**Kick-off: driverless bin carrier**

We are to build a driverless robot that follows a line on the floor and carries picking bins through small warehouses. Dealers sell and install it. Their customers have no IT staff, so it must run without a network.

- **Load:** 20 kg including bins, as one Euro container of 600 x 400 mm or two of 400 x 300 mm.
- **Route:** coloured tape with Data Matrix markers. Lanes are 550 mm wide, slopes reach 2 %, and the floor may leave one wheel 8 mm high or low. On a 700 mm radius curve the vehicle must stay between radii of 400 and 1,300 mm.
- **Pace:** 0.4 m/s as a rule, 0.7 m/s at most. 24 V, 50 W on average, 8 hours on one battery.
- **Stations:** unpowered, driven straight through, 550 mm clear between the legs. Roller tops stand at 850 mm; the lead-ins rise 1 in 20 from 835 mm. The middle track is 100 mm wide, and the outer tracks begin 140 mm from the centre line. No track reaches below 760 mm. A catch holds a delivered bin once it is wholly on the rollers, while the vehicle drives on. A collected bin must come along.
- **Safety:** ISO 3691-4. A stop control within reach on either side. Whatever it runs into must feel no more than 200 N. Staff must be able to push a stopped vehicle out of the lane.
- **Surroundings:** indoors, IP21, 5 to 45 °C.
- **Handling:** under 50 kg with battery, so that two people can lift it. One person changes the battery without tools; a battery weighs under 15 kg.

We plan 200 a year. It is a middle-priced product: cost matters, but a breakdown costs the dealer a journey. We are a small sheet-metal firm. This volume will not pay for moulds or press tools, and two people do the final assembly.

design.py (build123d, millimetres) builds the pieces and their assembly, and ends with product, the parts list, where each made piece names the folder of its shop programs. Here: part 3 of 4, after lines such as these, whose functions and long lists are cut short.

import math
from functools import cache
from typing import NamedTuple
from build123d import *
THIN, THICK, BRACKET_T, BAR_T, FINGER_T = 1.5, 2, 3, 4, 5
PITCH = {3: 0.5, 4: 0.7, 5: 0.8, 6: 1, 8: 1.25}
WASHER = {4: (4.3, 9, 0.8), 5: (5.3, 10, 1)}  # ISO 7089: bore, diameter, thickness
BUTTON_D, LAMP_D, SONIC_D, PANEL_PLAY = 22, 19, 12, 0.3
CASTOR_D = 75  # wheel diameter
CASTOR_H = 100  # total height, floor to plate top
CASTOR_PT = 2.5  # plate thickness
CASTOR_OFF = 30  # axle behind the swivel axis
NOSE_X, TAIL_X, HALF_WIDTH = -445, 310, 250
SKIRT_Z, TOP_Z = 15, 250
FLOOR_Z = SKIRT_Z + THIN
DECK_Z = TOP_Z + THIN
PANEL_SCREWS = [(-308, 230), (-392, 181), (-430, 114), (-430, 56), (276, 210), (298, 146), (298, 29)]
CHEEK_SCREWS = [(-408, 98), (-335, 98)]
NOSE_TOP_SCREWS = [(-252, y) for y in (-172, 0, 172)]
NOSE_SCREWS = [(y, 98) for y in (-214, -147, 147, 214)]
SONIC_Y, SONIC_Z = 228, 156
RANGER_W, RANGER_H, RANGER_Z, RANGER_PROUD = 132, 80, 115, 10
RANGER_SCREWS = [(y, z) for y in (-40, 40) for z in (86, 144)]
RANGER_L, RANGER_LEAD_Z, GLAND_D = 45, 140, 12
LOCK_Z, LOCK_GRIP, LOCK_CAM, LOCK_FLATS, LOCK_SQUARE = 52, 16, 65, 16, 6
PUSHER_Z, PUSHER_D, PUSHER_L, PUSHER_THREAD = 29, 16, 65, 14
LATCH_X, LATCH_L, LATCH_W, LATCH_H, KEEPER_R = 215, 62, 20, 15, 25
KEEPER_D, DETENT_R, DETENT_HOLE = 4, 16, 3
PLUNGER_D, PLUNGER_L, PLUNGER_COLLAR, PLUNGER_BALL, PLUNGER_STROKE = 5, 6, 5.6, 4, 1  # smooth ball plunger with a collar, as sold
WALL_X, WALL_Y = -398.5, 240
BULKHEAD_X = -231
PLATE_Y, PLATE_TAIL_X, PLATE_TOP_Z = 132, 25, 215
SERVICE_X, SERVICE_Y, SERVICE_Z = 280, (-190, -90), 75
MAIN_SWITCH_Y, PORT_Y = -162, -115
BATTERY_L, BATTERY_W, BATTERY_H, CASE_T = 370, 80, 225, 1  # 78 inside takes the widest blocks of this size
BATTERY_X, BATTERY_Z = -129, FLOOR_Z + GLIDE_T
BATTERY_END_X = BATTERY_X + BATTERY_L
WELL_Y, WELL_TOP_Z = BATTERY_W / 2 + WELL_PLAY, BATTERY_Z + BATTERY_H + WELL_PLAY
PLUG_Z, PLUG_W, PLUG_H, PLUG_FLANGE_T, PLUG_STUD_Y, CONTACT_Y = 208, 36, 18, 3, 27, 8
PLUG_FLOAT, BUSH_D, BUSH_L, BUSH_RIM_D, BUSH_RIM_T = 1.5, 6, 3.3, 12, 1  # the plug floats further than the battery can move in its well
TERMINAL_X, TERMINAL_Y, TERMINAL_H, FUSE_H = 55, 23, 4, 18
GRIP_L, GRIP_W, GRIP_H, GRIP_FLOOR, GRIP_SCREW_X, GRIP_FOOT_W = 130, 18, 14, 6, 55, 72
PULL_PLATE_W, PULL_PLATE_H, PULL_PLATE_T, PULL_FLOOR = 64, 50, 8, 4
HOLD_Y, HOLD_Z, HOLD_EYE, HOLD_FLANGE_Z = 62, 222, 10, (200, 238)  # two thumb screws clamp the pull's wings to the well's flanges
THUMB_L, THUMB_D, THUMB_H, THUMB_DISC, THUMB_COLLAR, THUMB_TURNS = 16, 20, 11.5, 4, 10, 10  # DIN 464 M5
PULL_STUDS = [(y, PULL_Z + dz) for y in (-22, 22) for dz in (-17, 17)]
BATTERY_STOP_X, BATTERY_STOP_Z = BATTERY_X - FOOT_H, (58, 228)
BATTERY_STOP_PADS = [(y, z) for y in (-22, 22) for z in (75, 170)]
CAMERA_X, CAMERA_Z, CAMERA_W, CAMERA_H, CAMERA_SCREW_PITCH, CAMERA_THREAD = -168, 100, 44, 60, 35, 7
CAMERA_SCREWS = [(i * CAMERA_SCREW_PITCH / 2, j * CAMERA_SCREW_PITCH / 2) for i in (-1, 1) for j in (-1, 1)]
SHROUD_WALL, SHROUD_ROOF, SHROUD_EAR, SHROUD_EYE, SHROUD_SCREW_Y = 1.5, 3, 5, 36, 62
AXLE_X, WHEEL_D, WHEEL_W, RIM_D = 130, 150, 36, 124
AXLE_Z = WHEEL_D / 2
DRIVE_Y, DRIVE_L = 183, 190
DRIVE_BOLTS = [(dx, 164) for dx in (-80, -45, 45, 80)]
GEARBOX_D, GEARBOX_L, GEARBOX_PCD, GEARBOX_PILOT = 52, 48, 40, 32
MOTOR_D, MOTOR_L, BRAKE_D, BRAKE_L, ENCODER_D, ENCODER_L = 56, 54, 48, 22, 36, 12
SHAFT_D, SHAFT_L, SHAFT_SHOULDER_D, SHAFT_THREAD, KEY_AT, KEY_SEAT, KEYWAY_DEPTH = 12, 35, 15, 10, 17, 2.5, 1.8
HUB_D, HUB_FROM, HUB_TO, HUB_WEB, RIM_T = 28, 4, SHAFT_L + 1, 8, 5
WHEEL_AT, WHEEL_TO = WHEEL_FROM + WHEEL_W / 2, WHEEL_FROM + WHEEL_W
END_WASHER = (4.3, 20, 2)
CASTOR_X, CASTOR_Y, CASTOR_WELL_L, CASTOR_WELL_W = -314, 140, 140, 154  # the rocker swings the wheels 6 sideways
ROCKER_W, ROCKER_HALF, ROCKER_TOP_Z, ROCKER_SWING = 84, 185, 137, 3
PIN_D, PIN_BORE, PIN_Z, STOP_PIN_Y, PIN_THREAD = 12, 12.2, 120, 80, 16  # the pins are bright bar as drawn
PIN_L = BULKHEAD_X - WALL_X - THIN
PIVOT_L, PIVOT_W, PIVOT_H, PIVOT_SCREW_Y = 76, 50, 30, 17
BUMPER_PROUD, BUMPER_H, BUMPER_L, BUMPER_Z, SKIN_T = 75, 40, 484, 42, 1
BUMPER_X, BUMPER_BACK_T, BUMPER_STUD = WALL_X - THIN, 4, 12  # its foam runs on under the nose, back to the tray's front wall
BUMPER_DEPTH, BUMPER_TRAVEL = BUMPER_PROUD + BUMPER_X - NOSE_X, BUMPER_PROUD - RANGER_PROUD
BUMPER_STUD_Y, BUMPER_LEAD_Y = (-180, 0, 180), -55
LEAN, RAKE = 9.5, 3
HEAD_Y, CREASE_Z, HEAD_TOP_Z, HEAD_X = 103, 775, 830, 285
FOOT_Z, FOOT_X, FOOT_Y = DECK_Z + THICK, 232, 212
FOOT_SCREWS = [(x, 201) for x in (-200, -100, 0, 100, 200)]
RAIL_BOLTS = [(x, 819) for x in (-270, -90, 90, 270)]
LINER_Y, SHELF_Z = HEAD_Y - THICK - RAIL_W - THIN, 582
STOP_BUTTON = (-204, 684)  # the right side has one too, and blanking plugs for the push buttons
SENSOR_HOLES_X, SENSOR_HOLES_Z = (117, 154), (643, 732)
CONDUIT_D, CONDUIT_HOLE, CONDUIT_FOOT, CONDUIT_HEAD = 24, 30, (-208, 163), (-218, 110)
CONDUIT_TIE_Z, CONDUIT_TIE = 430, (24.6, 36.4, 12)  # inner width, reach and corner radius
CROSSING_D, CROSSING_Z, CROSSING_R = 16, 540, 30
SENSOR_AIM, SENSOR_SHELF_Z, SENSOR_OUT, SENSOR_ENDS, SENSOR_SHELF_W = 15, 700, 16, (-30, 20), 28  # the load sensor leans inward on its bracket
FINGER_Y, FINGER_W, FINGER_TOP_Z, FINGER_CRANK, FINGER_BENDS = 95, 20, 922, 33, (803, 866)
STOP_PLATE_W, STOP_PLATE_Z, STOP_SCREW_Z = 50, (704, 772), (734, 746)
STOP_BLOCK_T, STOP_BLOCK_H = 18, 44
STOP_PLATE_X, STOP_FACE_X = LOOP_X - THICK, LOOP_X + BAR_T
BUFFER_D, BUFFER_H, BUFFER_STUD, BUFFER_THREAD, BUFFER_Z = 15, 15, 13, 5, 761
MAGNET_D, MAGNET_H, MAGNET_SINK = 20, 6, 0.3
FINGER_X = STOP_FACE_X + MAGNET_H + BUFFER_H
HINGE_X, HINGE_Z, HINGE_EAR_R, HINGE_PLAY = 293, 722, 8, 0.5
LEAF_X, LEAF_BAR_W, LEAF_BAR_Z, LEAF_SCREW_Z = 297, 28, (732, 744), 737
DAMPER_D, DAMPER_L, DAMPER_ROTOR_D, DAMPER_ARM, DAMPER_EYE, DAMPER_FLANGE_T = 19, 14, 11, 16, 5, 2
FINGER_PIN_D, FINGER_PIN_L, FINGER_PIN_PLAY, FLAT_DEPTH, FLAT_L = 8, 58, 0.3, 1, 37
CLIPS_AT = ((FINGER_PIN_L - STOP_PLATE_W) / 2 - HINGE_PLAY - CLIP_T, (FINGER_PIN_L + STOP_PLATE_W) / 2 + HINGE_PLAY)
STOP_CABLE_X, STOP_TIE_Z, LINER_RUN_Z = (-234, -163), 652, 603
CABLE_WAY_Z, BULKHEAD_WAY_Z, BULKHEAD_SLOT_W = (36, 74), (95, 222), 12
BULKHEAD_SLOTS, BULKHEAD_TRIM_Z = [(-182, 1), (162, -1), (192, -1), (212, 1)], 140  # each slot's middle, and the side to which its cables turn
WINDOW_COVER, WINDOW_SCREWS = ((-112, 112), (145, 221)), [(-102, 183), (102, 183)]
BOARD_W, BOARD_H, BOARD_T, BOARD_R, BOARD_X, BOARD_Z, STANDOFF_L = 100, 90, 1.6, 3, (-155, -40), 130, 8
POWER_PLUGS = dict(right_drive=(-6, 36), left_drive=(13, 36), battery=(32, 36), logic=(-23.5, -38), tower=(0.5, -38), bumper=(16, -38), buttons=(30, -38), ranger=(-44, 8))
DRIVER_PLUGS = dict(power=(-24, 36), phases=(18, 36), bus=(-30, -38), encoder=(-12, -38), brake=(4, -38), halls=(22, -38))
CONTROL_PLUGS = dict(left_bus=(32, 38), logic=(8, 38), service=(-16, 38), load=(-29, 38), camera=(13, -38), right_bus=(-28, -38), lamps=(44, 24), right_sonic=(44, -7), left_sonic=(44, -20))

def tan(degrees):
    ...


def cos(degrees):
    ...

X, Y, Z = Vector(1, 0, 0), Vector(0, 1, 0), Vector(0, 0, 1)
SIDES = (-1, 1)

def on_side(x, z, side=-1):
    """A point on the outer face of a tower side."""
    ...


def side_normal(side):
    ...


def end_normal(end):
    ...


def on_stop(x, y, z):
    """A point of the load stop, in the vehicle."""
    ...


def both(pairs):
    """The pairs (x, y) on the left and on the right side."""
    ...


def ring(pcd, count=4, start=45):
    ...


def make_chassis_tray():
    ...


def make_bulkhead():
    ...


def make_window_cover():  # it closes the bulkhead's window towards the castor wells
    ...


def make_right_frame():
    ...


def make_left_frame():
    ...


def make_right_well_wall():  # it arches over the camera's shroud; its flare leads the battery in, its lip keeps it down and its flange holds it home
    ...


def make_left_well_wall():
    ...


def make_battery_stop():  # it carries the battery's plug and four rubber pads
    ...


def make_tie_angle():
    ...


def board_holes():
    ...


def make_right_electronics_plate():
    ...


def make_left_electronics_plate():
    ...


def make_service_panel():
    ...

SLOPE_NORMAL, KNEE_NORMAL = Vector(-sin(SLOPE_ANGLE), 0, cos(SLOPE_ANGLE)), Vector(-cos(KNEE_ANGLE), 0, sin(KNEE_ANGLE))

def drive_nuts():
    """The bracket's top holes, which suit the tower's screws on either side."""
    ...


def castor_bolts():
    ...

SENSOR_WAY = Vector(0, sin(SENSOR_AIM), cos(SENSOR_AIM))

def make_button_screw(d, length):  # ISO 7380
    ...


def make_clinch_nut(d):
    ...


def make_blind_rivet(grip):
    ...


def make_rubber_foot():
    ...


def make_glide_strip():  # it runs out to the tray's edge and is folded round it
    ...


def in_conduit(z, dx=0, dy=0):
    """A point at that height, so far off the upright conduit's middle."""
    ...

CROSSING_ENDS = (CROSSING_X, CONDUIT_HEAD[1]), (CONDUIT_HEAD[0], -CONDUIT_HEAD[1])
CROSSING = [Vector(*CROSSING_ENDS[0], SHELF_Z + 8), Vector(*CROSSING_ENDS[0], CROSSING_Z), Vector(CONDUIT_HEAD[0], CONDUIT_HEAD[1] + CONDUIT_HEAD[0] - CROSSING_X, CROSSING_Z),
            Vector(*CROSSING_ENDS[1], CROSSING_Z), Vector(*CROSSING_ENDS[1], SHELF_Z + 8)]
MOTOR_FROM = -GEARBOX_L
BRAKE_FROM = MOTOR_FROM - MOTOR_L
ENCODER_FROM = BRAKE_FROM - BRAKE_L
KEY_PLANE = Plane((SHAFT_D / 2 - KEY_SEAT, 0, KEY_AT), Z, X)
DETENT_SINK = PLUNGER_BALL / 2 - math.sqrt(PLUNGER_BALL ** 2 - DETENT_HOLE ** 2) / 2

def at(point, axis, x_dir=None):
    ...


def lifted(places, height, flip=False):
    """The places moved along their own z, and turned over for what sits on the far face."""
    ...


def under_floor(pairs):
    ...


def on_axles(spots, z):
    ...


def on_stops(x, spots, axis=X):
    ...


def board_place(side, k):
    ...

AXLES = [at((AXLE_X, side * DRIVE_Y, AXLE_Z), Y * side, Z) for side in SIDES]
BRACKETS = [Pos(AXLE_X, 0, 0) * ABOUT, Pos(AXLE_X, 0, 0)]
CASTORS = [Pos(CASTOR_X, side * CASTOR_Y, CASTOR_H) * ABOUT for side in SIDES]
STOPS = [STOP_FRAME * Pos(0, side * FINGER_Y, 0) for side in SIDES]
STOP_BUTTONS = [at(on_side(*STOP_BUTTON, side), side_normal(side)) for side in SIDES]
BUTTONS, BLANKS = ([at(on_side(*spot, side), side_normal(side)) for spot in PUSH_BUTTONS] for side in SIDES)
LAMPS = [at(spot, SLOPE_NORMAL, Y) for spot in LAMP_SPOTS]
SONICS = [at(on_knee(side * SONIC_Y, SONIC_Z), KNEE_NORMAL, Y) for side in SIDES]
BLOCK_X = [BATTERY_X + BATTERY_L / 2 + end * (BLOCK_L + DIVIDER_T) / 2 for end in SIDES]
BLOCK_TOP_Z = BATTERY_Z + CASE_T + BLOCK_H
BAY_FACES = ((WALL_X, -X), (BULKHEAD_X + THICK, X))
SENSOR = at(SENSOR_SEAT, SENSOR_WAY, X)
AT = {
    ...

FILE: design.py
    "Battery screw": [at((BATTERY_END_X + PULL_PLATE_T, side * HOLD_Y, HOLD_Z), X) for side in SIDES],
    "Grip screw": [Pos(BATTERY_X + BATTERY_L / 2 + end * GRIP_SCREW_X, 0, BATTERY_Z + BATTERY_H) for end in SIDES],
    "Panel screw": [at((x, side * HALF_WIDTH, z), Y * side) for side in SIDES for x, z in PANEL_SCREWS],
    "Cheek screw": [at((x, side * HALF_WIDTH, z), Y * side) for side in SIDES for x, z in CHEEK_SCREWS],
    "Nose top screw": [at((x, y, TOP_Z), Z) for x, y in NOSE_TOP_SCREWS],
    "Nose screw": [at((NOSE_X, y, z), -X) for y, z in NOSE_SCREWS],
    "Nose standoff": [at((WALL_X, y, z), -X) for y, z in NOSE_SCREWS],
    "Standoff screw": [at((WALL_X + THIN, y, z), X) for y, z in NOSE_SCREWS],
    "Range sensor screw": [at((WALL_X + THIN, y, z), X) for y, z in RANGER_SCREWS],
    "Tower screw": [at((x, y, FOOT_Z), Z) for x, y in both(FOOT_SCREWS)],
    "Rim clinch nut": [at((x, y, TOP_Z - THICK), -Z) for x, y in both(FOOT_SCREWS[:3])],
    "Rail bolt": [at((x, side * HEAD_Y, z), Y * side) for side in SIDES for x, z in RAIL_BOLTS],
    "Drive bracket": BRACKETS, "Wheel guard": BRACKETS,
    "Window screw": [at((BULKHEAD_X - THIN, y, z), -X) for y, z in WINDOW_SCREWS],
    "Drive bolt": under_floor(both([(AXLE_X + dx, y) for dx, y in DRIVE_BOLTS])),
    "Bracket clinch nut": [b * at((x, y, TOP_Z - THICK - BRACKET_T), -Z) for b in BRACKETS for x, y in drive_nuts()],
    "Gearbox screw": on_axles(ring(GEARBOX_PCD), BRACKET_T + THIN), "Wheel washer": lifted(AXLES, HUB_TO), "Wheel screw": lifted(AXLES, HUB_TO + END_WASHER[2]),
    "Castor plate": [c * Rot(0, 0, 90) for c in CASTORS], "Castor fork": CASTORS, "Castor wheel": CASTORS,
    "Castor bolt": [at((x, y, CASTOR_H - CASTOR_PT), -Z) for x, y in castor_bolts()],
    "Pivot washer": [at((x, y, CASTOR_H + THICK + PIVOT_H), Z) for x, y in both([(CASTOR_X, PIVOT_SCREW_Y)])],
    "Rocker pin": [at((WALL_X + THIN, y, PIN_Z), X) for y in (0, -STOP_PIN_Y, STOP_PIN_Y)],
    "Rocker spacer": [at((CASTOR_X + end * (PIVOT_L / 2 + 0.25), 0, PIN_Z), X * end) for end in SIDES],
    "Pin screw": [at((x, y, PIN_Z), way) for x, way in BAY_FACES for y in (0, -STOP_PIN_Y, STOP_PIN_Y)],
    "Lead block": [Pos(x, 0, BATTERY_Z + CASE_T) for x in BLOCK_X], "Battery pad": [Pos(x, 0, BLOCK_TOP_Z) for x in BLOCK_X],
    "Socket stud": [at((BATTERY_X, side * PLUG_STUD_Y, PLUG_Z), X) for side in SIDES],
    "Pull stud": [at((BATTERY_END_X - CASE_T, y, z), X) for y, z in PULL_STUDS],
    "Bracket stud": [at((BATTERY_STOP_X, side * PLUG_STUD_Y, PLUG_Z), -X) for side in SIDES],
    "Battery stop pad": [at((BATTERY_STOP_X, y, z), -X) for y, z in BATTERY_STOP_PADS],
    "Camera screw": [at((CAMERA_X + u, v, CAMERA_Z - SHROUD_ROOF), -Z) for u, v in CAMERA_SCREWS],
    "Shroud screw": under_floor(both([(CAMERA_X, SHROUD_SCREW_Y)])),
    "Board standoff": [at((x, side * (PLATE_Y - THICK), z), Y * side) for side in SIDES for x, z in board_holes()],
    "Motor driver board": [board_place(side, 1) for side in SIDES],
    "Stop button": STOP_BUTTONS, "Stop button head": STOP_BUTTONS, "Stop button nut": lifted(STOP_BUTTONS, -THICK, True),
    "Push button": BUTTONS, "Push button nut": lifted(BUTTONS, -THICK, True),
    "Blanking plug": BLANKS, "Blanking plug nut": lifted(BLANKS, -THICK, True),
    "Lamp": LAMPS, "Lamp nut": lifted(LAMPS, -THIN, True), "Amber lens": LAMPS[1:3],
    "Corner sensor": SONICS, "Corner sensor nut": lifted(SONICS, -THIN, True),
    "Main switch": [at((SERVICE_X, MAIN_SWITCH_Y, SERVICE_Z), X, Z)], "Service port": [at((SERVICE_X, PORT_Y, SERVICE_Z), X)],
    "Load sensor screw": [at(on_side(x, SENSOR_HOLES_Z[0]), side_normal(-1)) for x in SENSOR_HOLES_X],
    "Load sensor nut": [SENSOR, *lifted([SENSOR], -THICK, True)],
    "Stop block": [s * at((STOP_PLATE_X, 0, 0), -X, Z) for s in STOPS],
    "Stop plate": STOPS, "Stop finger": STOPS, "Finger hinge leaf": STOPS, "Finger spring": STOPS, "Finger damper": STOPS, "Damper rotor": STOPS,
    "Finger pin": [s * at((HINGE_X, -FINGER_PIN_L / 2, HINGE_Z), Y, -X) for s in STOPS],
    "Damper screw": on_stops(HINGE_X, [(STOP_PLATE_W / 2, HINGE_Z + DAMPER_ARM)], Y),
    "Finger buffer": on_stops(FINGER_X, [(0, BUFFER_Z)], -X), "Finger magnet": on_stops(STOP_FACE_X, [(0, BUFFER_Z)], -X),
    "Stop screw": on_stops(STOP_FACE_X, [(0, z) for z in STOP_SCREW_Z]),
    "Leaf washer": on_stops(LEAF_X, [(0, LEAF_SCREW_Z)], -X),
    "Finger nut": on_stops(FINGER_X + FINGER_T, [(0, LEAF_SCREW_Z), (0, BUFFER_Z)]),
}
AT |= {name: AXLES for name in ("Wheel hub", "Tyre", "Gearbox housing", "Gearbox output", "Motor stator", "Motor rotor", "Motor brake", "Brake disc", "Motor encoder")}
AT |= {
    "Shaft key": [axle * KEY_PLANE.location for axle in AXLES], "Pin clip": [pin * Pos(0, 0, z) for pin in AT["Finger pin"] for z in CLIPS_AT],
    "Cable gland nut": lifted(AT["Cable gland"][:1], -THIN, True) + lifted(AT["Cable gland"][1:], -THICK, True),
    "Magnet screw": lifted(AT["Finger magnet"], -MAGNET_SINK), "Damper nut": lifted(AT["Damper screw"], -THICK - DAMPER_FLANGE_T, True),
    "Well clinch nut": lifted(AT["Battery screw"], -PULL_PLATE_T - THICK, True), "Sensor clinch nut": lifted(AT["Load sensor screw"], -2 * THICK, True),
    "Lid clinch nut": lifted(AT["Lid screw"], -2 * CASE_T, True), "Strike clinch nut": lifted(AT["Strike washer"], -THIN - THICK, True),
    "Liner clinch nut": lifted(AT["Liner screw"], -THICK - THIN, True), "Grip washer": lifted(AT["Grip screw"], -CASE_T - GRIP_FLOOR, True),
    "Panel clinch nut": lifted(AT["Panel screw"], -THIN - THICK, True), "Cheek clinch nut": lifted(AT["Cheek screw"], -THIN - THICK, True),
    "Nose clinch nut": lifted(AT["Nose top screw"], -THICK - THIN, True), "Window clinch nut": lifted(AT["Window screw"], -THIN - THICK, True),
    "Rail nut": lifted(AT["Rail bolt"], LINER_Y - HEAD_Y, True), "Drive nut": lifted(AT["Drive bolt"], -THIN - BRACKET_T, True),
    "Castor nut": lifted(AT["Castor bolt"], -CASTOR_PT - THICK, True), "Pivot nut": lifted(AT["Pivot washer"], -PIVOT_H - THICK, True),
    "Pull washer": lifted(AT["Pull stud"], CASE_T + PULL_FLOOR), "Shroud washer": lifted(AT["Shroud screw"], -THIN - SHROUD_EAR, True),
    "Socket nut": lifted(AT["Socket stud"], CASE_T + PLUG_FLANGE_T), "Plug bush": lifted(AT["Bracket stud"], THICK), "Bracket nut": lifted(AT["Bracket stud"], THICK + BUSH_L + BUSH_RIM_T),
    "Board screw": lifted(AT["Board standoff"], STANDOFF_L + BOARD_T), "Deck strip": AT["Deck rail"],
    "Main switch nut": lifted(AT["Main switch"], -THICK, True), "Service port nut": lifted(AT["Service port"], -THICK, True),
    "Horn clinch nut": lifted(AT["Stop screw"], -3 * THICK - BAR_T - STOP_BLOCK_T, True),
}
AT |= {name: lifted(AT[f"{name.split()[0]} washer"], WASHER[d][2])
       for name, d in (("Pivot screw", 5), ("Grip nut", 5), ("Pull nut", 4), ("Shroud nut", 4), ("Strike screw", 4), ("Leaf screw", 4))}

# What carries the harness, by the piece that it sticks to
STUCK = {
    "Short cable tie": {"Top cover-1": [at((x, -100, TOP_Z), -Z, X) for x in (-100, 40, 180)], "Drive bracket-1": [at((AXLE_X - 80, -DRIVE_Y, 210), Y, X)],
                        "Bulkhead-1": [at((BULKHEAD_X, y, 134), -X, Y) for y in (-130, -40, 40)],
                        "Tower liner-1": [at((STOP_CABLE_X[0], -LINER_Y - THIN, STOP_TIE_Z), -Y, Z)] + [at((x, -LINER_Y - THIN, LINER_RUN_Z), -Y, X) for x in (-120, 50, 175)],
                        "Tower liner-2": [at((x, LINER_Y + THIN, STOP_TIE_Z), Y, Z) for x in STOP_CABLE_X]},
    "Conduit tie": {"Right tower side-1": [at(on_side(in_conduit(CONDUIT_TIE_Z).X, CONDUIT_TIE_Z, 1) - side_normal(1) * THICK, -side_normal(1), X.cross(side_normal(1)))]},
    "Long cable tie": {"Top cover-1": [at((x, y, TOP_Z), -Z, Y) for x, y in ((-181, -105), (-181, -30), (-181, 70))],
                       "Left well wall-1": [at((x, -WELL_Y - THICK, PLUG_Z), -Y, X) for x in (-125, 67.5)], "Bulkhead-1": [at((BULKHEAD_X, y, z), -X, Y) for y, z in ((134, 154), (-134, 175))],
                       "Chassis tray-1": [Pos(20, side * 91, FLOOR_Z) for side in SIDES]},
    "Edge trim": {"Bulkhead-1": [at((BULKHEAD_X + THICK / 2, y + way * BULKHEAD_SLOT_W / 2, BULKHEAD_TRIM_Z), Y * -way, Z) for y, way in BULKHEAD_SLOTS],
                  **{f"{hand} electronics plate-1": [Pos(x, side * (PLATE_Y - THICK / 2), z) for x, z in [(x, CABLE_WAY_Z[0]) for x in BOARD_X] + [(x, PLATE_TOP_Z) for x in crossings]]
                     for hand, side, crossings in (("Left", -1, [-180]), ("Right", 1, [-175, -15]))}},
}
AT |= {piece: [place for places in hosts.values() for place in places] for piece, hosts in STUCK.items()}
PUSHER_END_X = TAIL_X - THIN - PUSHER_L
DETENT = Pos(LATCH_X - DETENT_R, 0, DECK_Z)
LATCH_SWING = 180 - math.degrees(math.asin((LATCH_W + KEEPER_D) / 2 / KEEPER_R))  # until the knob's solid end meets the keeper


def copies(piece, shape):
    return [place * shape for place in AT[piece]]


# Cables but for the conduit and the crossing in the tower

class Bend(NamedTuple):
    """A cable's corner with a radius of its own."""
    corner: Vector
    radius: float


def cable(d, *corners, body="frame", finish="black rubber"):
    """A cable from corner to corner, each rounded to a little over three diameters."""
    bends = [c if isinstance(c, Bend) else Bend(Vector(c), 3.3 * d) for c in corners]
    ways = [(b.corner - a.corner).normalized() for a, b in zip(bends, bends[1:])]
    through = [(bends[0].corner, ways[0])]
    for (corner, radius), before, after in zip(bends[1:], ways, ways[1:]):
        back = radius * tan(before.get_angle(after) / 2)
        through += [(corner - before * back, before), (corner + after * back, after)]
    return {"d": d, "finish": finish, "through": [[body, list(p), list(way)] for p, way in through + [(bends[-1].corner, ways[-1])]]}


def spot_on(place, x, y, z):
    return (place * Pos(x, y, z)).position


def lead(side, k, plug, y, dx=0.0, dz=0.0):
    """A cable's start in a board's socket, and its first corner, which lies straight out from there at y."""
    start = spot_on(board_place(side, k), *plug, BOARD_T) + Vector(dx, 0, dz)
    return start, Vector(start.X, side * y, start.Z)


def battery_cables():
    top, socket_x, cap = BLOCK_TOP_Z + TERMINAL_H, BATTERY_X + CASE_T + 20, BLOCK_TOP_Z + FUSE_H
    plus, minus, second_plus, second_minus = (x + end * TERMINAL_X for x in BLOCK_X for end in SIDES)
    fuse_in, fuse_out, y = BLOCK_X[0] - 10, BLOCK_X[0] + 10, TERMINAL_Y
    red, black = dict(body="battery", finish="red plastic"), dict(body="battery")
    return [cable(3.5, (plus, y, top), (plus, y, 220), (fuse_in, y, 220), (fuse_in, y, cap), **red),
            cable(3.5, (fuse_out, y, cap), (fuse_out, y, 232), (-62, y, 232), (-86, CONTACT_Y, PLUG_Z), (socket_x, CONTACT_Y, PLUG_Z), **red),
            cable(3.5, (minus, y, top), (minus, y, 208), (second_plus, y, 208), (second_plus, y, top), **black),
            cable(3.5, (second_minus, y, top), (second_minus, y, PLUG_Z), (second_minus, -y, PLUG_Z), (-68, -y, PLUG_Z), (-88, -CONTACT_Y, PLUG_Z), (socket_x, -CONTACT_Y, PLUG_Z), **black)]


def supply_cables():
    plug_x, switch_x, y = BATTERY_STOP_X - THICK - 20, SERVICE_X - 34, MAIN_SWITCH_Y
    battery, left_drive, right_drive, logic = (lead(-1, 0, POWER_PLUGS[name], out) for name, out in (("battery", 170), ("left_drive", 186), ("right_drive", 165), ("logic", 197)))
    left_driver, right_driver, controller = lead(-1, 1, DRIVER_PLUGS["power"], 186), lead(1, 1, DRIVER_PLUGS["power"], 162), lead(1, 0, CONTROL_PLUGS["logic"], 162)
    return [cable(6, (plug_x, 0, PLUG_Z), (-178, 0, PLUG_Z), (-178, -70, PLUG_Z), (186, -70, PLUG_Z), (186, y + 5, 130), (186, y + 5, SERVICE_Z), (switch_x, y + 5, SERVICE_Z)),
            cable(6, *battery, (battery[1].X, -170, 210), (206, -170, 210), (206, y - 5, SERVICE_Z), (switch_x, y - 5, SERVICE_Z)),
            cable(5, *left_drive, *left_driver[::-1]),
            cable(5, *right_drive, (-185, -165, 222), (-185, 100, 222), (right_driver[1].X, 100, 222), (right_driver[1].X, 162, 222), *right_driver[::-1]),
            cable(6, *logic, (-177, -197, 230), (-177, 100, 230), (controller[1].X, 162, 230), *controller[::-1], finish="grey plastic")]


def drive_cables(side):
    phases = lead(side, 1, DRIVER_PLUGS["phases"], 176)
    stator_y = side * (DRIVE_Y + MOTOR_FROM - MOTOR_L / 2)
    found = [cable(5, *phases, (55, side * 176, phases[1].Z), (AXLE_X, stator_y, phases[1].Z), (AXLE_X, stator_y, AXLE_Z + MOTOR_D / 2))]
    for name, z, along, d in (("encoder", 64, ENCODER_FROM - ENCODER_L / 2 - 3, ENCODER_D), ("brake", 55, BRAKE_FROM - BRAKE_L / 2, BRAKE_D), ("halls", 46, BRAKE_FROM + 10, MOTOR_D)):
        start, y = lead(side, 1, DRIVER_PLUGS[name], 160), side * (DRIVE_Y + along)
        x = start[0].X
        found.append(cable(4, *start, (x, side * 160, z), (x, y, z), (40, y, z), (75, y, AXLE_Z), (AXLE_X - d / 2, y, AXLE_Z), finish="grey plastic"))
    return found


def bus_cables():
    left_bus, right_bus, service, camera = (lead(1, 0, CONTROL_PLUGS[name], out) for name, out in (("left_bus", 160), ("right_bus", 185), ("service", 160), ("camera", 160)))
    left_driver, right_driver = lead(-1, 1, DRIVER_PLUGS["bus"], 218), lead(1, 1, DRIVER_PLUGS["bus"], 185)
    x, grey = camera[0].X, dict(finish="grey plastic")
    return [cable(4, *left_bus, (left_bus[1].X, 160, 236), (left_bus[1].X, -218, 236), (left_bus[1].X, -218, 190), *left_driver[::-1], **grey),
            cable(4, *right_bus, *right_driver[::-1], **grey),
            cable(4, *service, (-162, 160, 238), (-162, -100, 238), (232, -100, 238), (232, PORT_Y, SERVICE_Z), (SERVICE_X - 16, PORT_Y, SERVICE_Z), **grey),
            cable(4, *camera, (x, 160, 56), (x, 100, 56), (x, 100, 185), (x, 0, 185), (x, 0, CAMERA_Z + CAMERA_H), **grey)]


def bumper_cables():
    start, y, z = lead(-1, 0, POWER_PLUGS["bumper"], 160), BUMPER_LEAD_Y, BUMPER_Z
    x = start[0].X
    return [cable(4.5, *start, (x, -160, 52), (x, -112, 52), (-206, -84, z), (-206, y, z), (BUMPER_X + BUMPER_STUD, y, z), finish="#e07818 plastic")]

def nose_cables():
    found, grey = [], dict(finish="grey plastic")
    for k, lamp in enumerate(LAMPS):
        start, back = lead(1, 0, CONTROL_PLUGS["lamps"], 162, dz=6 - 4 * k), spot_on(lamp, 0, 0, -25)
        z = start[0].Z
        found.append(cable(4, *start, (-256, 162, z), (-256, back.Y, z), back - SLOPE_NORMAL * ((back.Z - z) / SLOPE_NORMAL.Z), back, **grey))
    ranger = lead(-1, 0, POWER_PLUGS["ranger"], 182)
    right_sonic, left_sonic = (lead(1, 0, CONTROL_PLUGS[name], out) for name, out in (("right_sonic", 212), ("left_sonic", 192)))
    left_end, right_end = ([spot_on(sonic, 0, 0, z) for z in (-55, -28)] for sonic in SONICS)
    return found + [cable(4.5, *ranger, (-230, -182, ranger[1].Z), (-256, -182, 175), (-256, 0, 175), (-335, 0, 175), (-366, 0, RANGER_LEAD_Z), (NOSE_X - RANGER_PROUD + RANGER_L, 0, RANGER_LEAD_Z), **grey),
                    cable(4, *right_sonic, (-260, 212, right_sonic[1].Z), *right_end, **grey),
                    cable(4, *left_sonic, (-244, 192, 134), (-244, -SONIC_Y, 134), *left_end, **grey)]


def in_crossing(dx, dy, enter_z, leave_z):
    """A cable's corners from over the crossing's right mouth to over its left one; it enters so far off the middle."""
    offset = Vector(dx, dy, 0)
    found = [Vector(*CROSSING_ENDS[0], enter_z) + offset]
    for start, corner, stop in zip(CROSSING, CROSSING[1:], CROSSING[2:]):
        before, after = (corner - start).normalized(), (stop - corner).normalized()
        angle, inward = before.get_angle(after), offset.dot(before.cross(after).cross(before).normalized())
        found.append(Bend(corner + offset - before * inward * tan(angle / 2), CROSSING_R - inward))
        offset = offset.rotate(Axis((0, 0, 0), before.cross(after)), angle)
    return found + [Vector(*CROSSING_ENDS[1], leave_z) + offset]


def tower_cables():
    stop, load, buttons = lead(-1, 0, POWER_PLUGS["tower"], 207), lead(1, 0, CONTROL_PLUGS["load"], 175), lead(-1, 0, POWER_PLUGS["buttons"], 216)
    left_stop, right_stop = (on_side(*STOP_BUTTON, side) - side_normal(side) * 16 for side in SIDES)
    upper, lower = (spot_on(button, 0, 0, -15) for button in BUTTONS)
    r, (ahead, behind), near, far, z = BUTTON_D / 2, STOP_CABLE_X, LINER_Y + 8, LINER_Y + 14, LINER_RUN_Z

    def tied(button, x):
        """Up through the tie on the liner, to the height of a stop button."""
        return [(x, math.copysign(far - 3, button.Y), STOP_TIE_Z - 22), (x, button.Y, button.Z)]

    return [cable(5, *stop, (-212, -207, 150), (-212, -207, 222), in_conduit(222, -5), in_conduit(602, -5), *tied(right_stop, ahead), right_stop - X * r),
            cable(5, right_stop + X * r, *tied(right_stop, behind)[::-1], *in_crossing(-1.8, -1.8, 602, 602), *tied(left_stop, ahead), left_stop - X * r),
            cable(4, *load, in_conduit(195, 3, 4), in_conduit(620, 3, 4), *in_crossing(3.1, -0.3, 620, 608), (-160, -near, z), (70, -near, z), (96, -near, z + 10), spot_on(SENSOR, 0, 0, -80),
                  spot_on(SENSOR, 0, 0, SENSOR_ENDS[0])),
            cable(4, *buttons, (-204, -216, 150), (-204, -216, 222), in_conduit(222, 3, -4), in_conduit(612, 3, -4), *in_crossing(-0.3, 3.1, 612, 624), (-160, -far, z),
                  (lower.X, -far, z), lower - Z * r / cos(LEAN)),
            cable(4, lower - X * r, lower - X * 28, upper - X * 28, upper - X * r)]


def cables():
    return battery_cables() + supply_cables() + drive_cables(-1) + drive_cables(1) + bus_cables() + bumper_cables() + nose_cables() + tower_cables()


# Names of copies, and the order of assembly

def left(p):
    return p.Y < 0


def right(p):
    return p.Y > 0


def front(p):
    return p.X < CASTOR_X


def rear(p):
    return p.X > CASTOR_X


HANDS = (("left", -1, left), ("right", 1, right))


def names(*pieces, where=None):
    """The copies of these pieces, or those whose place passes the test."""
    return [f"{piece}-{k + 1}" for piece in pieces for k, place in enumerate(AT.get(piece, [None])) if not where or where(place.position)]


def put(what, way=None, travel=40, **how):
    return {"put": [what] if isinstance(what, str) else what, **({"from": list(way), "travel": travel} if way else {}), **how}


def fit(piece, where=None, travel=25, sign=1):
    """Steps that bring a piece's copies in along their own axes."""
    ways = {}
    for name, place in zip(names(piece), AT[piece]):
        if not where or where(place.position):
            ways.setdefault(tuple(round(sign * v, 5) + 0.0 for v in place.z_axis.direction), []).append(name)
    return [put(some, way, travel) for way, some in ways.items()]


def stuck_on(host):
    """The ties and trims on that copy, each with its place."""
    return [(f"{piece}-{AT[piece].index(place) + 1}", place) for piece, hosts in STUCK.items() for place in hosts.get(host, [])]


def stick(host):
    return [put(name, place.z_axis.direction, 8) for name, place in stuck_on(host)]


def group(name, *steps):
    return {"group": name, "steps": [s for step in steps for s in (step if isinstance(step, list) else [step])]}


GEAR_MOTOR = ("Gearbox housing", "Gearbox output", "Motor stator", "Motor rotor", "Motor brake", "Brake disc", "Motor encoder")


def drive_steps(hand, side, here):
    out, k = Y * side, 1 + (side > 0)
    return group(f"{hand} drive", put(f"Drive bracket-{k}"), fit("Bracket clinch nut", here, 10), stick(f"Drive bracket-{k}"), put(names(*GEAR_MOTOR, where=here), -out, 50),
                 put(f"Wheel guard-{k}", out, 60), fit("Gearbox screw", here), put(f"Shaft key-{k}", Z, 15), put([f"Wheel hub-{k}", f"Tyre-{k}"], out, 50), fit("Wheel washer", here), fit("Wheel screw", here))


def tower_steps():
    back = end_normal(1)
    steps = [group("load sensor", put("Sensor bracket-1"), fit("Sensor clinch nut", None, 10), put("Load sensor-1", SENSOR_WAY), fit("Load sensor nut", None, 35))]
    for (hand, side, here), k in zip(HANDS, (1, 2)):
        normal = side_normal(side)
        extras = [fit("Push button", None, 30), fit("Push button nut", None, 30), put("@load sensor", -normal), fit("Load sensor screw")] if side < 0 else [fit("Blanking plug"), fit("Blanking plug nut")]
        steps += [
            group(f"{hand} liner", put(f"Tower liner-{k}"), fit("Liner clinch nut", here, 10), fit("Grommet", lambda p: here(p) and p.Z > DECK_Z, 12), fit("Crossing grommet", here, 12),
                  stick(f"Tower liner-{k}")),
            group(f"{hand} tower half", put(f"{hand.title()} tower side-1"), put(names("Stop button", "Stop button head", where=here), normal), fit("Stop button nut", here, 30), *extras,
                  stick(f"{hand.title()} tower side-1"), put(f"Deck rail-{k}", Y * -side), put(f"Deck strip-{k}", Z), put(f"@{hand} liner", Y * -side, 70),
                  fit("Liner screw", here), fit("Rail bolt", here, 30), fit("Rail nut", here)),
            group(f"{hand} finger", put(f"Stop finger-{k}"), put(f"Finger hinge leaf-{k}", -back), fit("Leaf washer", here), fit("Leaf screw", here, 30), fit("Finger buffer", here),
                  fit("Finger nut", here), fit("Finger magnet", here), fit("Magnet screw", here), put(f"Finger spring-{k}", -Y, 20)),
        ]
    return steps + [
        group("rear brace", put("Tower brace-2"), fit("Horn clinch nut", None, 10)),
        group("tower", put("@left tower half"), put("Tower brace-1", Y, 450), put("@rear brace", Y, 450), fit("Brace rivet", left), put("@right tower half", Y, 100), fit("Brace rivet", right),
              put(names("Stop block"), back), put(names("Stop plate"), back), put("Stop loop-1", back), fit("Stop screw", None, 45),
              [put(names("Finger damper", "Damper rotor", where=here), back) for _, _, here in HANDS], fit("Damper screw"), fit("Damper nut", None, 16),
              put(["@left finger", "@right finger"], back), put(names("Finger pin"), -Y, 70), put(names("Pin clip"), -back, 15)),
    ]


def order():
    lamps = [[f"Lamp-{k + 1}", lens] for k, lens in enumerate(names("Red lens", "Amber lens", "Green lens"))]
    aside = [
        group("rocker", put("Rocker-1"), put("Pivot block-1", Z, 50), fit("Pivot washer"), fit("Pivot screw", None, 50), fit("Pivot nut"),
              [put(names("Castor plate", "Castor fork", "Castor wheel", where=here), -Z) for _, _, here in HANDS], fit("Castor bolt"), fit("Castor nut", None, 45),
              put(names("Rocker pin"), X, 170), fit("Rocker spacer", None, 60)),
        group("bulkhead", put("Bulkhead-1"), fit("Window clinch nut", None, 10), put("Window cover-1", -X), fit("Window screw"), put("Cable gland-2", -X), put("Cable gland nut-2", X), put("Tie angle-1", X), put(names("Web rivet")[:2], X, 45), stick("Bulkhead-1")),
        group("battery stop", put("Battery stop-1"), fit("Bracket stud", None, 20, -1), put(names("Battery plug", "Plug bush"), -X), fit("Bracket nut", None, 60), fit("Battery stop pad", None, 10, -1)),
        group("camera", put("Camera shroud-1"), put("Track camera-1", Z), fit("Camera screw", None, 100)),
        *[group(f"{hand} well wall", put(f"{hand.title()} well wall-1"), fit("Well clinch nut", here, 10), stick(f"{hand.title()} well wall-1")) for hand, _, here in HANDS],
        group("service panel", put("Service panel-1"), fit("Main switch", None, 45), fit("Main switch nut", None, 45), fit("Service port"), fit("Service port nut")),
        group("nose", put("Nose cover-1"), fit("Nose clinch nut", None, 10), [put(lamp, SLOPE_NORMAL) for lamp in lamps], fit("Lamp nut", None, 35), fit("Corner sensor", None, 40),
              fit("Corner sensor nut", None, 35)),
        group("top cover", put("Top cover-1"), put("Latch post-1", -Z), put("Grommet-1", Z), stick("Top cover-1")),
        group("strike", put("Lock strike-1"), fit("Strike clinch nut", None, 10)),
        group("latch", put("Latch knob-1"), put(names("Latch plunger", "Latch plunger ball"), -Z, 10)),
        group("battery lid", put("Battery lid-1"), fit("Lid clinch nut", None, 10), put("Battery grip-1", -Z, 80), fit("Grip screw"), fit("Grip washer"), fit("Grip nut")),
        group("battery", put("Battery carrier-1"), fit("Socket stud", None, 20, -1), fit("Pull stud", None, 20, -1), put("Battery pull-1", X), fit("Pull washer", None, 50),
              fit("Pull nut", None, 50), put("Lead block-1", path=[[40, 0, 0], [0, 0, 230]]),
              put("Battery divider-1", Z, 230), put("Lead block-2", Z, 230), put("Battery socket-1", path=[[18, 0, 0], [0, 0, 60]]), fit("Socket nut", None, 15),
              put("Battery fuse-1", Z, 70), put(names("Battery pad"), Z, 70), put("@battery lid", Z, 80), fit("Lid screw")),
        group("rear cover", put("Rear cover-1"), put("Keeper stud-1", -Z, 20), put(["Lock barrel-1", "Lock plug-1"], X), put("Lock nut-1", -X), put("Lock cam-1", -X),
              put("Lock cam screw-1", -X), put("Battery pusher-1", -X), put("Pusher screw-1", X), put("Pusher foot-1", -X)),
    ]
    for (hand, side, here), k in zip(HANDS, (1, 2)):
        out, boards = Y * side, ["Power board-1" if side < 0 else "Controller board-1", f"Motor driver board-{k}"]
        aside += [
            drive_steps(hand, side, here),
            group(f"{hand} electronics", put(f"{hand.title()} electronics plate-1"), stick(f"{hand.title()} electronics plate-1"), fit("Board standoff", here, 30, -1),
                  put(boards, out), fit("Board screw", here)),
            group(f"{hand} frame", put(f"{hand.title()} frame-1"), fit("Panel clinch nut", here, 70), fit("Cheek clinch nut", here, 70), fit("Rim clinch nut", here, 10)),
        ]
    main = group(
        "vehicle", put("Chassis tray-1"), put(names("Glide strip"), X, 20), stick("Chassis tray-1"),
        put("Bumper carrier-1", -X), put(names("Bumper back", "Bumper foam", "Bumper skin"), -X, 60), fit("Bumper nut"), fit("Nose standoff"), fit("Standoff screw"),
        put("@rocker", Z, 170), fit("Pin screw", front, 60), put("Cable gland-1", path=[[12, 0, 0], [0, 0, 60]]), put("Cable gland nut-1", -X, 20),
        put("Range sensor-1", -X, 60), fit("Range sensor screw"), put("@bulkhead", X, 80), fit("Pin screw", rear), fit("Bulkhead rivet"),
        put("@camera", Z, 100), fit("Shroud screw"), fit("Shroud washer", None, 90), fit("Shroud nut", None, 90), put(["@left well wall", "@right well wall"], Z, 250), fit("Well rivet"),
        put("@battery stop", Z, 240),
        fit("Bracket rivet"), put(["@left electronics", "@right electronics"], Z, 250), put("@service panel", Z, 120), fit("Plate rivet"),
        put(names("Web rivet")[2:], X), put(["@left drive", "@right drive"], Z, 260), fit("Drive bolt"),
        [put(names("Drive nut", where=here), path=[[0, 0, 110], [0, -30 * side, 0], [0, 0, 140]]) for _, side, here in HANDS], put("@left frame", -Y, 80), put("@right frame", Y, 80),
        fit("Frame rivet"), put("@nose", -X, 220), fit("Nose screw"), fit("Nose top screw"), put("@top cover", Z), fit("Tie rivet"), put("@tower", Z), fit("Tower screw"),
        put("Conduit-1", in_place="threaded"), put("Crossing conduit-1", in_place="threaded"), put("@battery", X, 450), fit("Battery screw"),
        put("@rear cover", X, 100), put("@strike", path=[[0, 30, 0], [-20, 0, 17], [0, 200, 0]]),
        fit("Strike washer"), fit("Strike screw"), put("@latch", Z, 20), put("Latch wave washer-1", Z, 20), put("Latch washer-1", Z, 20),
        put("Latch screw-1", Z, 20), put("Side panel-1", -Y), put("Side panel-2", Y), fit("Panel screw"), fit("Cheek screw"), put("Bin-1", Z, 100))
    return aside + tower_steps() + main["steps"]


# The product

TEAL, GREY, YELLOW = "#0b5c74 paint", "#d2d3d6 paint", "#e0b020 paint"
ALUMINIUM, STEEL, MILD_STEEL = "aluminium 5052-H32", "steel DC01", "mild steel S235"
STRONG_STEEL, GALVANISED = "structural steel S355", "galvanised steel DX51D"
MOTOR_UNIT = "brushless gear motor 24 V 50 W 3000 rpm with Hall sensors, planetary gearbox 30:1 with two output ball bearings for 450 N radial, spring brake 0.3 N m, encoder 128 ppr"
WHEEL_UNIT = "drive wheel 150 x 36, non-marking polyurethane 92 Shore A cast on aluminium, bore 12 H7 with keyway DIN 6885, 150 kg"
CASTOR_UNIT = "swivel castor, top plate 77 x 67, 75 x 25 polyurethane, 75 kg"


def made(material, finish, *pieces, **more):
    return {piece: {"folder": piece.lower().replace(" ", "_"), "material": material, "finish": finish, **more} for piece in pieces}


def standard(name, *pieces):
    """Screws, nuts and studs are zinc plated."""
    plated = name.startswith(("ISO", "CLINCH", "STUD"))
    return {piece: {"bought": name, **({"finish": "zinc steel"} if plated else {})} for piece in pieces}


def locked(name, *pieces):
    """Screws that go into plain threads carry a patch of thread lock."""
    return standard(f"{name} with thread lock", *pieces)


def patched(name, *pieces):
    """Beside plastics that thread lock would crack, a nylon patch locks the screw."""
    return standard(f"{name} with nylon locking patch", *pieces)


def bought(piece, name, material, finish, grams, *threads, **more):
    return {piece: {"bought": name, "material": material, "finish": finish, "grams": grams, **({"threads": list(threads)} if threads else {}), **more}}


def thread(male, d, start, stop, pitch=None):
    return {"male": male, "d": d, "pitch": pitch or PITCH[d], "from": list(start), "to": list(stop)}


def panel_unit(piece, name, d, deep, material, finish, grams):
    """A unit in a panel hole, and its ring nut."""
    return (bought(piece, name, material, finish, grams, thread(True, d, (0, 0, 0), (0, 0, -deep), 1))
            | bought(f"{piece} nut", name, material, finish, round(d / 5), thread(False, d, (0, 0, 0), (0, 0, 3), 1)))


def pieces():
    rivets = ("Frame rivet", "Bulkhead rivet", "Well rivet", "Plate rivet", "Web rivet", "Bracket rivet", "Tie rivet", "Brace rivet")
    stop_button, lamp = "emergency stop button 22 mm, 30 mm head, twist release, 2 NC, short body", "panel indicator lamp 19 mm, LED, 24 V DC"
    push_button, lock = "panel push button 22 mm, momentary, flush, 2 A, short body", "cam lock 19 x 16, cam 65, keyed alike"
    bumper = "pressure-sensitive safety bumper 484 x 120 x 40, ISO 13856-3, foam with two normally closed contact chains, 24 V, trips at 30 N on its face and ends, 160 N at 65 mm"
    damper = "rotary damper 19 x 14, one-way, flatted bore 8, 0.2 N m at 10 rpm, 110 degrees"
    plug = "drawer connector plug on two floating bushes, 2 sprung contacts with 3 mm of stroke, 30 A, polarised"
    sensor = "photoelectric sensor M12 x 50 with background suppression, 24 V 0.5 W, range 30 to 200 mm, with two nuts"
    plunger = "ball plunger 5 x 6, smooth with a collar, stainless steel, 4 to 9 N"
    gland = "polyamide screw gland M12 x 1.5 with locknut, for a cable of 3 to 6.5 mm"
    standoff_l = WALL_X - NOSE_X - THIN
    tables = [
        made(STEEL, GREY, "Chassis tray", "Stop plate"), made(STEEL, "zinc steel", "Rocker", "Lock strike"), made(GALVANISED, "zinc steel", "Battery carrier", "Battery lid"),
        made(ALUMINIUM, GREY, "Bulkhead", "Left frame", "Right frame", "Left tower side", "Right tower side", "Tower brace", "Tower liner"),
        made(ALUMINIUM, "aluminium", "Left well wall", "Right well wall", "Battery stop", "Bumper carrier", "Tie angle", "Left electronics plate", "Right electronics plate", "Service panel",
             "Sensor bracket", "Wheel guard", "Window cover"),
        made(ALUMINIUM, TEAL, "Side panel", "Nose cover", "Top cover", "Rear cover"),
        made(MILD_STEEL, "zinc steel", "Drive bracket"), made(MILD_STEEL, YELLOW, "Stop loop"), made(STRONG_STEEL, YELLOW, "Stop finger"),
        made("aluminium 6061-T6", "aluminium", "Rocker spacer"),
        made("aluminium 6061-T6", "aluminium", "Battery pusher", threads=[thread(False, 5, (0, 0, 0), (0, 0, PUSHER_THREAD))]),
        made("stainless steel 303", "stainless steel", "Rocker pin", threads=[thread(False, 6, (0, 0, 0), (0, 0, PIN_THREAD)), thread(False, 6, (0, 0, PIN_L), (0, 0, PIN_L - PIN_THREAD))]),
        made("stainless steel 303", "stainless steel", "Finger pin"), made("spring steel", "blackened steel", "Finger spring"),
        made("acetal (POM)", "black plastic", "Pivot block", "Stop block"), made("ABS", "black plastic", "Deck rail"),
        made("PA12", "black plastic", "Latch knob", "Camera shroud", "Battery grip", "Battery pull", "Finger hinge leaf"), made("foam", "#1c1c1c plastic", "Battery pad", "Battery divider"),
        made("FR4", "green", "Power board", "Controller board", "Motor driver board"),
        patched("ISO7380 M3x8", "Board screw", "Camera screw"), standard("ISO7380 M4x16", "Shroud screw", "Damper screw"),
        locked("ISO7380 M4x6", "Lock cam screw", "Latch screw", "Liner screw", "Cheek screw", "Window screw"), locked("ISO7380 M4x8", "Lid screw", "Strike screw", "Load sensor screw"),
        standard("ISO7380 M4x25", "Rail bolt", "Leaf screw"), locked("ISO10642 M4x10", "Magnet screw"),
        standard("ISO7089 M4", "Shroud washer", "Strike washer", "Pull washer", "Leaf washer"), standard("ISO7089 M5", "Pivot washer", "Grip washer"),
        locked("ISO7380 M4x10", "Nose screw", "Standoff screw"), patched("ISO7380 M4x10", "Range sensor screw"), locked("ISO7380 M4x35", "Stop screw"),
        locked("ISO7380 M5x6", "Panel screw", "Nose top screw"), locked("ISO7380 M5x12", "Tower screw", "Pusher screw"),
        standard("ISO7380 M5x16", "Grip screw"), standard("ISO7380 M6x16", "Drive bolt"), locked("ISO7380 M6x16", "Pin screw"),
        locked("ISO4762 M4x12", "Wheel screw"), locked("ISO4762 M5x12", "Gearbox screw"), standard("ISO4762 M5x40", "Pivot screw"), standard("ISO4017 M8x16", "Castor bolt"),
        standard("ISO10511 M4", "Rail nut", "Socket nut", "Bracket nut", "Shroud nut", "Pull nut", "Finger nut", "Damper nut"),
        standard("ISO7040 M5", "Pivot nut", "Bumper nut", "Grip nut"), standard("ISO7040 M6", "Drive nut"), standard("ISO7040 M8", "Castor nut"),
        standard("CLINCH M5", "Panel clinch nut", "Rim clinch nut", "Nose clinch nut", "Bracket clinch nut", "Well clinch nut"),
        standard("CLINCH M4", "Horn clinch nut", "Cheek clinch nut", "Lid clinch nut", "Liner clinch nut", "Strike clinch nut", "Sensor clinch nut", "Window clinch nut"),
        standard("STUD M4x12", "Socket stud", "Pull stud"), standard("STUD M4x15", "Bracket stud"), standard("STUD M4x8", "Keeper stud"), standard("STANDOFF M4x6", "Latch post"),
        standard("STANDOFF M3x8", "Board standoff"), standard("DIN6799 5", "Pin clip"), standard("FOOT 12x3", "Pusher foot", "Battery stop pad"),
        *[bought(piece, "blind rivet ISO 15977 4 x 8, aluminium with a steel mandrel", "aluminium AlMg3.5", "aluminium", 0.7, set=True) for piece in rivets],
        bought("Nose standoff", "hexagon standoff M4 x 45, female-female, 7 across flats, brass", "brass", "nickel", 12, thread(False, 4, (0, 0, 0), (0, 0, 12)),
               thread(False, 4, (0, 0, standoff_l), (0, 0, standoff_l - 12))),
        bought("Grommet", "rubber grommet for a 30 mm hole, 30 x 24, 1.5 mm panel", "rubber", "black rubber", 4),
        bought("Crossing grommet", "rubber grommet for a 30 mm hole, 30 x 16, 1.5 mm panel", "rubber", "black rubber", 5),
        bought("Battery screw", "knurled thumb screw DIN 464 M5 x 16, with collar and nylon locking patch", "stainless steel 303", "stainless steel", 16, thread(True, 5, (0, 0, 0), (0, 0, -THUMB_L))),
        bought("Cable gland", gland, "pa6", "light grey plastic", 4, thread(True, GLAND_D, (0, 0, 0), (0, 0, -8), 1.5)),
        bought("Cable gland nut", gland, "pa6", "light grey plastic", 1, thread(False, GLAND_D, (0, 0, 0), (0, 0, 5), 1.5)),
        bought("Finger buffer", "rubber mount 15 x 15, M4 x 13 stud and M4 thread, 40 Shore A, 30 N/mm", "rubber", "black rubber", 7, thread(True, 4, (0, 0, 0), (0, 0, -BUFFER_STUD)),
               thread(False, 4, (0, 0, BUFFER_H), (0, 0, BUFFER_H - BUFFER_THREAD))),
        bought("Finger magnet", "neodymium pot magnet 20 x 6, countersunk for M4, 105 N on bare steel", "steel", "nickel", 13),
        bought("Finger damper", damper, "pbt", "black plastic", 5), bought("Damper rotor", damper, "pbt", "black plastic", 1),
        bought("Conduit tie", "cable tie 3.6 x 140, natural, on an adhesive base 19 x 19", "pa6", "white plastic", 1.3),
        bought("Short cable tie", "cable tie 3.6 x 100 on an adhesive base 19 x 19", "pa6", "black plastic", 1),
        bought("Long cable tie", "cable tie 3.6 x 140 on an adhesive base 19 x 19", "pa6", "black plastic", 1.3),
        bought("Edge trim", "self-adhesive edge trim for 2 mm sheet, 60 long", "rubber", "black rubber", 1.5),
        bought("Glide strip", "self-adhesive slide tape 25 x 0.5, polyamide", "pa6", "white plastic", 5),
        bought("Deck strip", "self-adhesive anti-slip rubber strip 15 x 2, EPDM 60 Shore A", "rubber EPDM", "black rubber", 21),
        bought("Latch wave washer", "wave spring washer 7.4 x 11.5 x 0.15, free height 1.4, 15 N at 0.5", "stainless spring steel 301", "stainless steel", 0.1, flexible=True),
        bought("Latch washer", "large washer ISO 7093 M4, 4.3 x 12 x 1", "zinc steel", "zinc steel", 0.8),
        bought("Conduit", "flexible cable conduit 24 mm, polyamide", "pa6", "black plastic", 35, tube=CONDUIT_D),
        bought("Crossing conduit", "flexible cable conduit 16 mm, polyamide", "pa6", "black plastic", 18, tube=CROSSING_D),
        bought("Latch plunger", plunger, "stainless steel 304", "stainless steel", 0.4), bought("Latch plunger ball", plunger, "hardened steel", "stainless steel", 0.26),
        bought("Wheel washer", "shaft end washer 4.3 x 20 x 2", "zinc steel", "zinc steel", 4.7),
        bought("Shaft key", "parallel key DIN6885 A 4 x 4 x 20, steel C45", "steel C45", "steel", 2.4),
        bought("Wheel hub", WHEEL_UNIT, "aluminium A356", "aluminium", 460), bought("Tyre", WHEEL_UNIT, "rubber", "#8a5a2a plastic", 235),
        bought("Gearbox housing", MOTOR_UNIT, "steel", "steel", 400, *[thread(False, 5, (u, v, 0), (u, v, -11)) for u, v in ring(GEARBOX_PCD)]),
        bought("Gearbox output", MOTOR_UNIT, "steel", "steel", 190, thread(False, 4, (0, 0, SHAFT_L), (0, 0, SHAFT_L - SHAFT_THREAD))),
        bought("Motor stator", MOTOR_UNIT, "steel", "black paint", 480), bought("Motor rotor", MOTOR_UNIT, "steel", "steel", 170),
        bought("Motor brake", MOTOR_UNIT, "steel", "zinc steel", 170), bought("Brake disc", MOTOR_UNIT, "steel", "steel", 20), bought("Motor encoder", MOTOR_UNIT, "pbt", "black plastic", 20),
        bought("Castor plate", CASTOR_UNIT, "zinc steel", "zinc steel", 153), bought("Castor fork", CASTOR_UNIT, "zinc steel", "zinc steel", 194), bought("Castor wheel", CASTOR_UNIT, "rubber", "grey", 87),
        bought("Bumper back", bumper, "aluminium 6063-T6", "aluminium", 200,
               *[thread(True, 5, (0, y, 0), (0, y, BUMPER_STUD)) for y in BUMPER_STUD_Y]),
        bought("Bumper foam", bumper, "foam", "#1c1c1c plastic", 250), bought("Bumper skin", bumper, "rubber", "#f0c010 plastic", 110),
        bought("Lead block", "sealed lead-acid battery 12 V 20 Ah, 181 x 76 x 167", "abs", "dark grey plastic", 6000),
        bought("Battery fuse", "blade fuse 20 A in a holder", "pa6", "red plastic", 15),
        bought("Battery socket", "drawer connector socket, 2 poles, 30 A, polarised", "pbt", "grey plastic", 25),
        bought("Battery plug", plug, "pbt", "grey plastic", 25), bought("Plug bush", plug, "brass", "nickel", 1.2),
        bought("Track camera", "line-tracking and Data Matrix camera with white ring light, IP67, 24 V 3 W, RS-485, brass inserts", "pc", "black plastic", 160,
               *[thread(False, 3, (u, v, 0), (u, v, CAMERA_THREAD)) for u, v in CAMERA_SCREWS]),
        bought("Range sensor", "multi-beam safety range sensor, 24 V 3 W, warning and stop fields to 2 m, two relay contacts, brass inserts", "pc", "#24242a plastic", 250,
               *[thread(False, 4, (y, z - RANGER_Z, 0), (y, z - RANGER_Z, 11)) for y, z in RANGER_SCREWS]),
        bought("Load sensor", sensor, "brass", "nickel", 20, thread(True, SONIC_D, *[(0, 0, z) for z in SENSOR_ENDS], 1)),
        bought("Load sensor nut", sensor, "brass", "nickel", 2, thread(False, SONIC_D, (0, 0, 0), (0, 0, 3), 1)),
        panel_unit("Corner sensor", "ultrasonic sensor M12, 24 V 0.5 W, range 400 mm", SONIC_D, 28, "pbt", "black plastic", 12),
        panel_unit("Lamp", lamp, LAMP_D, 25, "brass", "chrome", 18), bought("Red lens", lamp, "pc", "#d02030 plastic", 0.6), bought("Amber lens", lamp, "pc", "#e09a20 plastic", 0.6),
        bought("Green lens", lamp, "pc", "#2c7a50 plastic", 0.6),
        panel_unit("Stop button", stop_button, BUTTON_D, 23, "pa6", "#e8c040 plastic", 22), bought("Stop button head", stop_button, "pa6", "#b81818 plastic", 9),
        panel_unit("Push button", push_button, BUTTON_D, 22, "pa6", "black plastic", 12),
        panel_unit("Blanking plug", "blanking plug 22 mm with ring nut", BUTTON_D, 9, "pa6", "black plastic", 5),
        panel_unit("Main switch", "rotary main switch 22 mm, 2 poles, 24 V DC 20 A", BUTTON_D, 34, "pa6", "red plastic", 40),
        panel_unit("Service port", "circular connector M12, 4 poles, panel socket", SONIC_D, 16, "brass", "nickel", 14),
        bought("Lock barrel", lock, "zinc die-cast", "chrome", 18, thread(True, LAMP_D, (0, 0, 0), (0, 0, 1 - LOCK_GRIP), 1)), bought("Lock cam", lock, "zinc steel", "zinc steel", 17),
        bought("Lock plug", lock, "zinc die-cast", "chrome", 14, thread(False, 4, (0, 0, -LOCK_GRIP - 1.9), (0, 0, 6 - LOCK_GRIP))),
        bought("Lock nut", lock, "zinc steel", "zinc steel", 3, thread(False, LAMP_D, (0, 0, 0), (0, 0, 3), 1)),
        bought("Bin", "Euro container 600 x 400 x 170", "PP", "#7a7d85 plastic", 1600, prop=True),
    ]
    return {piece: entry for table in tables for piece, entry in table.items()}


def joins():
    found = [["Latch plunger-1", "Latch knob-1", "glue"], ["Pusher foot-1", "Battery pusher-1", "glue"], ["Battery fuse-1", "Lead block-1", "glue"],
             ["Battery divider-1", "Lead block-1", "glue"], ["Latch post-1", "Top cover-1", "press"], ["Keeper stud-1", "Rear cover-1", "press"]]
    found += [["Conduit-1", grommet, "press"] for grommet in names("Grommet")] + [["Crossing conduit-1", grommet, "press"] for grommet in names("Crossing grommet")]
    found += [[lens, lamp, "glue"] for lens, lamp in zip(names("Red lens", "Amber lens", "Green lens"), names("Lamp"))]
    found += [[grommet, sheet, "snap"] for grommet, sheet in zip(names("Grommet", "Crossing grommet"), ("Top cover-1", "Tower liner-2", "Tower liner-1", "Tower liner-2"))]
    found += [[copy, host, "glue"] for host in dict.fromkeys(host for hosts in STUCK.values() for host in hosts) for copy, _ in stuck_on(host)]
    for piece, sheet in (("Nose clinch nut", "Nose cover-1"), ("Horn clinch nut", "Tower brace-2"), ("Socket stud", "Battery carrier-1"), ("Bracket stud", "Battery stop-1"),
                         ("Lid clinch nut", "Battery lid-1"), ("Pull stud", "Battery carrier-1"), ("Strike clinch nut", "Lock strike-1"), ("Sensor clinch nut", "Sensor bracket-1"),
                         ("Window clinch nut", "Bulkhead-1")):
        found += [[copy, sheet, "press"] for copy in names(piece)]
    found += [[pad, "Battery stop-1", "glue"] for pad in names("Battery stop pad")]
    for (hand, _, here), k in zip(HANDS, (1, 2)):
        for piece, host in (("Panel clinch nut", f"{hand.title()} frame-1"), ("Rim clinch nut", f"{hand.title()} frame-1"), ("Bracket clinch nut", f"Drive bracket-{k}"),
                            ("Board standoff", f"{hand.title()} electronics plate-1"), ("Cheek clinch nut", f"{hand.title()} frame-1"), ("Liner clinch nut", f"Tower liner-{k}"),
                            ("Well clinch nut", f"{hand.title()} well wall-1")):
            found += [[copy, host, "press"] for copy in names(piece, where=here)]
        found += [[f"Battery pad-{k}", f"Lead block-{k}", "glue"], [f"Glide strip-{k}", "Chassis tray-1", "glue"], [f"Deck strip-{k}", f"Deck rail-{k}", "glue"],
                  ["Bin-1", f"Deck strip-{k}", "rests"]]
    return found


def bodies():
    found = {"frame": ["Chassis tray-1"],
             "rocker": names("Rocker", "Pivot block", "Pivot washer", "Pivot screw", "Pivot nut", "Castor plate", "Castor bolt", "Castor nut"),
             "bumper": names("Bumper skin"),
             "latch": names("Latch knob", "Latch plunger"), "detent": names("Latch plunger ball"), "lock": names("Lock plug", "Lock cam", "Lock cam screw"),
             "rear cover": names("Rear cover", "Keeper stud", "Lock barrel", "Lock nut", "Battery pusher", "Pusher screw", "Pusher foot"),
             "battery": names("Battery carrier", "Battery lid", "Lid screw", "Lid clinch nut", "Lead block", "Battery pad", "Battery divider", "Battery fuse", "Battery socket", "Socket stud", "Socket nut",
                              "Battery grip", "Grip screw", "Grip washer", "Grip nut", "Battery pull", "Pull stud", "Pull washer", "Pull nut")}
    for hand, _, here in HANDS:
        found |= {f"{hand} wheel": names("Wheel hub", "Tyre", "Wheel washer", "Wheel screw", "Gearbox output", "Shaft key", where=here),
                  f"{hand} rotor": names("Motor rotor", "Brake disc", where=here), f"{hand} castor fork": names("Castor fork", where=here),
                  f"{hand} castor wheel": names("Castor wheel", where=here), f"{hand} battery screw": names("Battery screw", where=here),
                  f"{hand} finger": names("Stop finger", "Finger hinge leaf", "Leaf screw", "Leaf washer", "Finger buffer", "Finger nut", "Finger magnet", "Magnet screw",
                                          "Finger pin", "Pin clip", "Damper rotor", where=here)}
    return found


def joint(name, kind, on, point, axis, **more):
    return {"name": name, "type": kind, "on": on, "moves": name, "at": list(point), "axis": list(axis), **more}


def joints():
    # A magnet holds each finger upright with 80 N on the coated loop; the pair lets go at 50 N on the bin.
    # So a bin that jams on a station's tracks folds them before the vehicle rears, at 62 N.
    # Once they have let go, the fingers press up with 3 N, against the 7.8 N on the rear edge of an empty bin; the dampers let them rise in about a second.
    unlocked, unscrewed = {"latch": 90, "lock": 90}, 360 * THUMB_TURNS
    uncovered = unlocked | {"rear cover": 480}
    found = [joint("rocker", "hinge", "frame", (CASTOR_X, 0, PIN_Z), X, range=[-ROCKER_SWING, ROCKER_SWING], holds_by="load"),
             joint("bumper", "slide", "frame", (NOSE_X - BUMPER_PROUD, 0, BUMPER_Z), X, range=[0, BUMPER_TRAVEL]),
             joint("latch", "hinge", "frame", (LATCH_X, 0, DECK_Z), Z, range=[0, LATCH_SWING], holds_by=["Latch wave washer-1", "Latch knob-1"]),
             joint("detent", "slide", "latch", DETENT.position, Z, range=[DETENT_SINK - PLUNGER_STROKE, DETENT_SINK]),
             joint("rear cover", "slide", "frame", (TAIL_X, 0, LOCK_Z), X, range=[0, 480], comes_out=True, after=unlocked),
             joint("lock", "hinge", "rear cover", (TAIL_X, 0, LOCK_Z), X, range=[0, 90], holds_by=["Lock plug-1", "Lock barrel-1"]),
             joint("battery", "slide", "frame", (BATTERY_X, 0, BATTERY_Z), X, range=[0, 445], comes_out=True, after=uncovered | {f"{hand} battery screw": unscrewed for hand, _, _ in HANDS})]
    for (hand, side, _), k in zip(HANDS, (0, 1)):
        found += [joint(f"{hand} wheel", "hinge", "frame", (AXLE_X, side * (DRIVE_Y + WHEEL_AT), AXLE_Z), -Y),
                  joint(f"{hand} rotor", "hinge", "frame", (AXLE_X, side * (DRIVE_Y + MOTOR_FROM - MOTOR_L / 2), AXLE_Z), -Y),
                  joint(f"{hand} castor fork", "hinge", "rocker", CASTORS[k].position, Z),
                  joint(f"{hand} castor wheel", "hinge", f"{hand} castor fork", (CASTORS[k] * Pos(-CASTOR_OFF, 0, CASTOR_D / 2 - CASTOR_H)).position, -Y),
                  joint(f"{hand} finger", "hinge", "frame", on_stop(HINGE_X, side * FINGER_Y, HINGE_Z), Y, range=[0, 90]),
                  joint(f"{hand} battery screw", "screw", "frame", AT["Battery screw"][k].position, X, pitch=PITCH[5], range=[0, unscrewed], comes_out=True, after=uncovered)]
    return found


if __name__ == "__main__":
    assembly = Compound(children=[
        Location() * make_chassis_tray(),  # Chassis tray-1
        Location() * make_bulkhead(),  # Bulkhead-1
        Location() * make_window_cover(),  # Window cover-1
        *copies("Window screw", make_button_screw(4, 6)),  # Window screw
        *copies("Window clinch nut", make_clinch_nut(4)),  # Window clinch nut
        Location() * make_left_frame(),  # Left frame-1
        Location() * make_right_frame(),  # Right frame-1
        Location() * make_left_well_wall(),  # Left well wall-1
        Location() * make_right_well_wall(),  # Right well wall-1
        *copies("Well clinch nut", make_clinch_nut(5)),  # Well clinch nut
        Location() * make_battery_stop(),  # Battery stop-1
        *copies("Battery stop pad", make_rubber_foot()),  # Battery stop pad
        Location() * make_tie_angle(),  # Tie angle-1
        Location() * make_left_electronics_plate(),  # Left electronics plate-1
        Location() * make_right_electronics_plate(),  # Right electronics plate-1
        Location() * make_service_panel(),  # Service panel-1
        *copies("Glide strip", make_glide_strip()),  # Glide strip
        *copies("Frame rivet", make_blind_rivet(THIN + THICK)),  # Frame rivet
        *copies("Bulkhead rivet", make_blind_rivet(THIN + THICK)),  # Bulkhead rivet
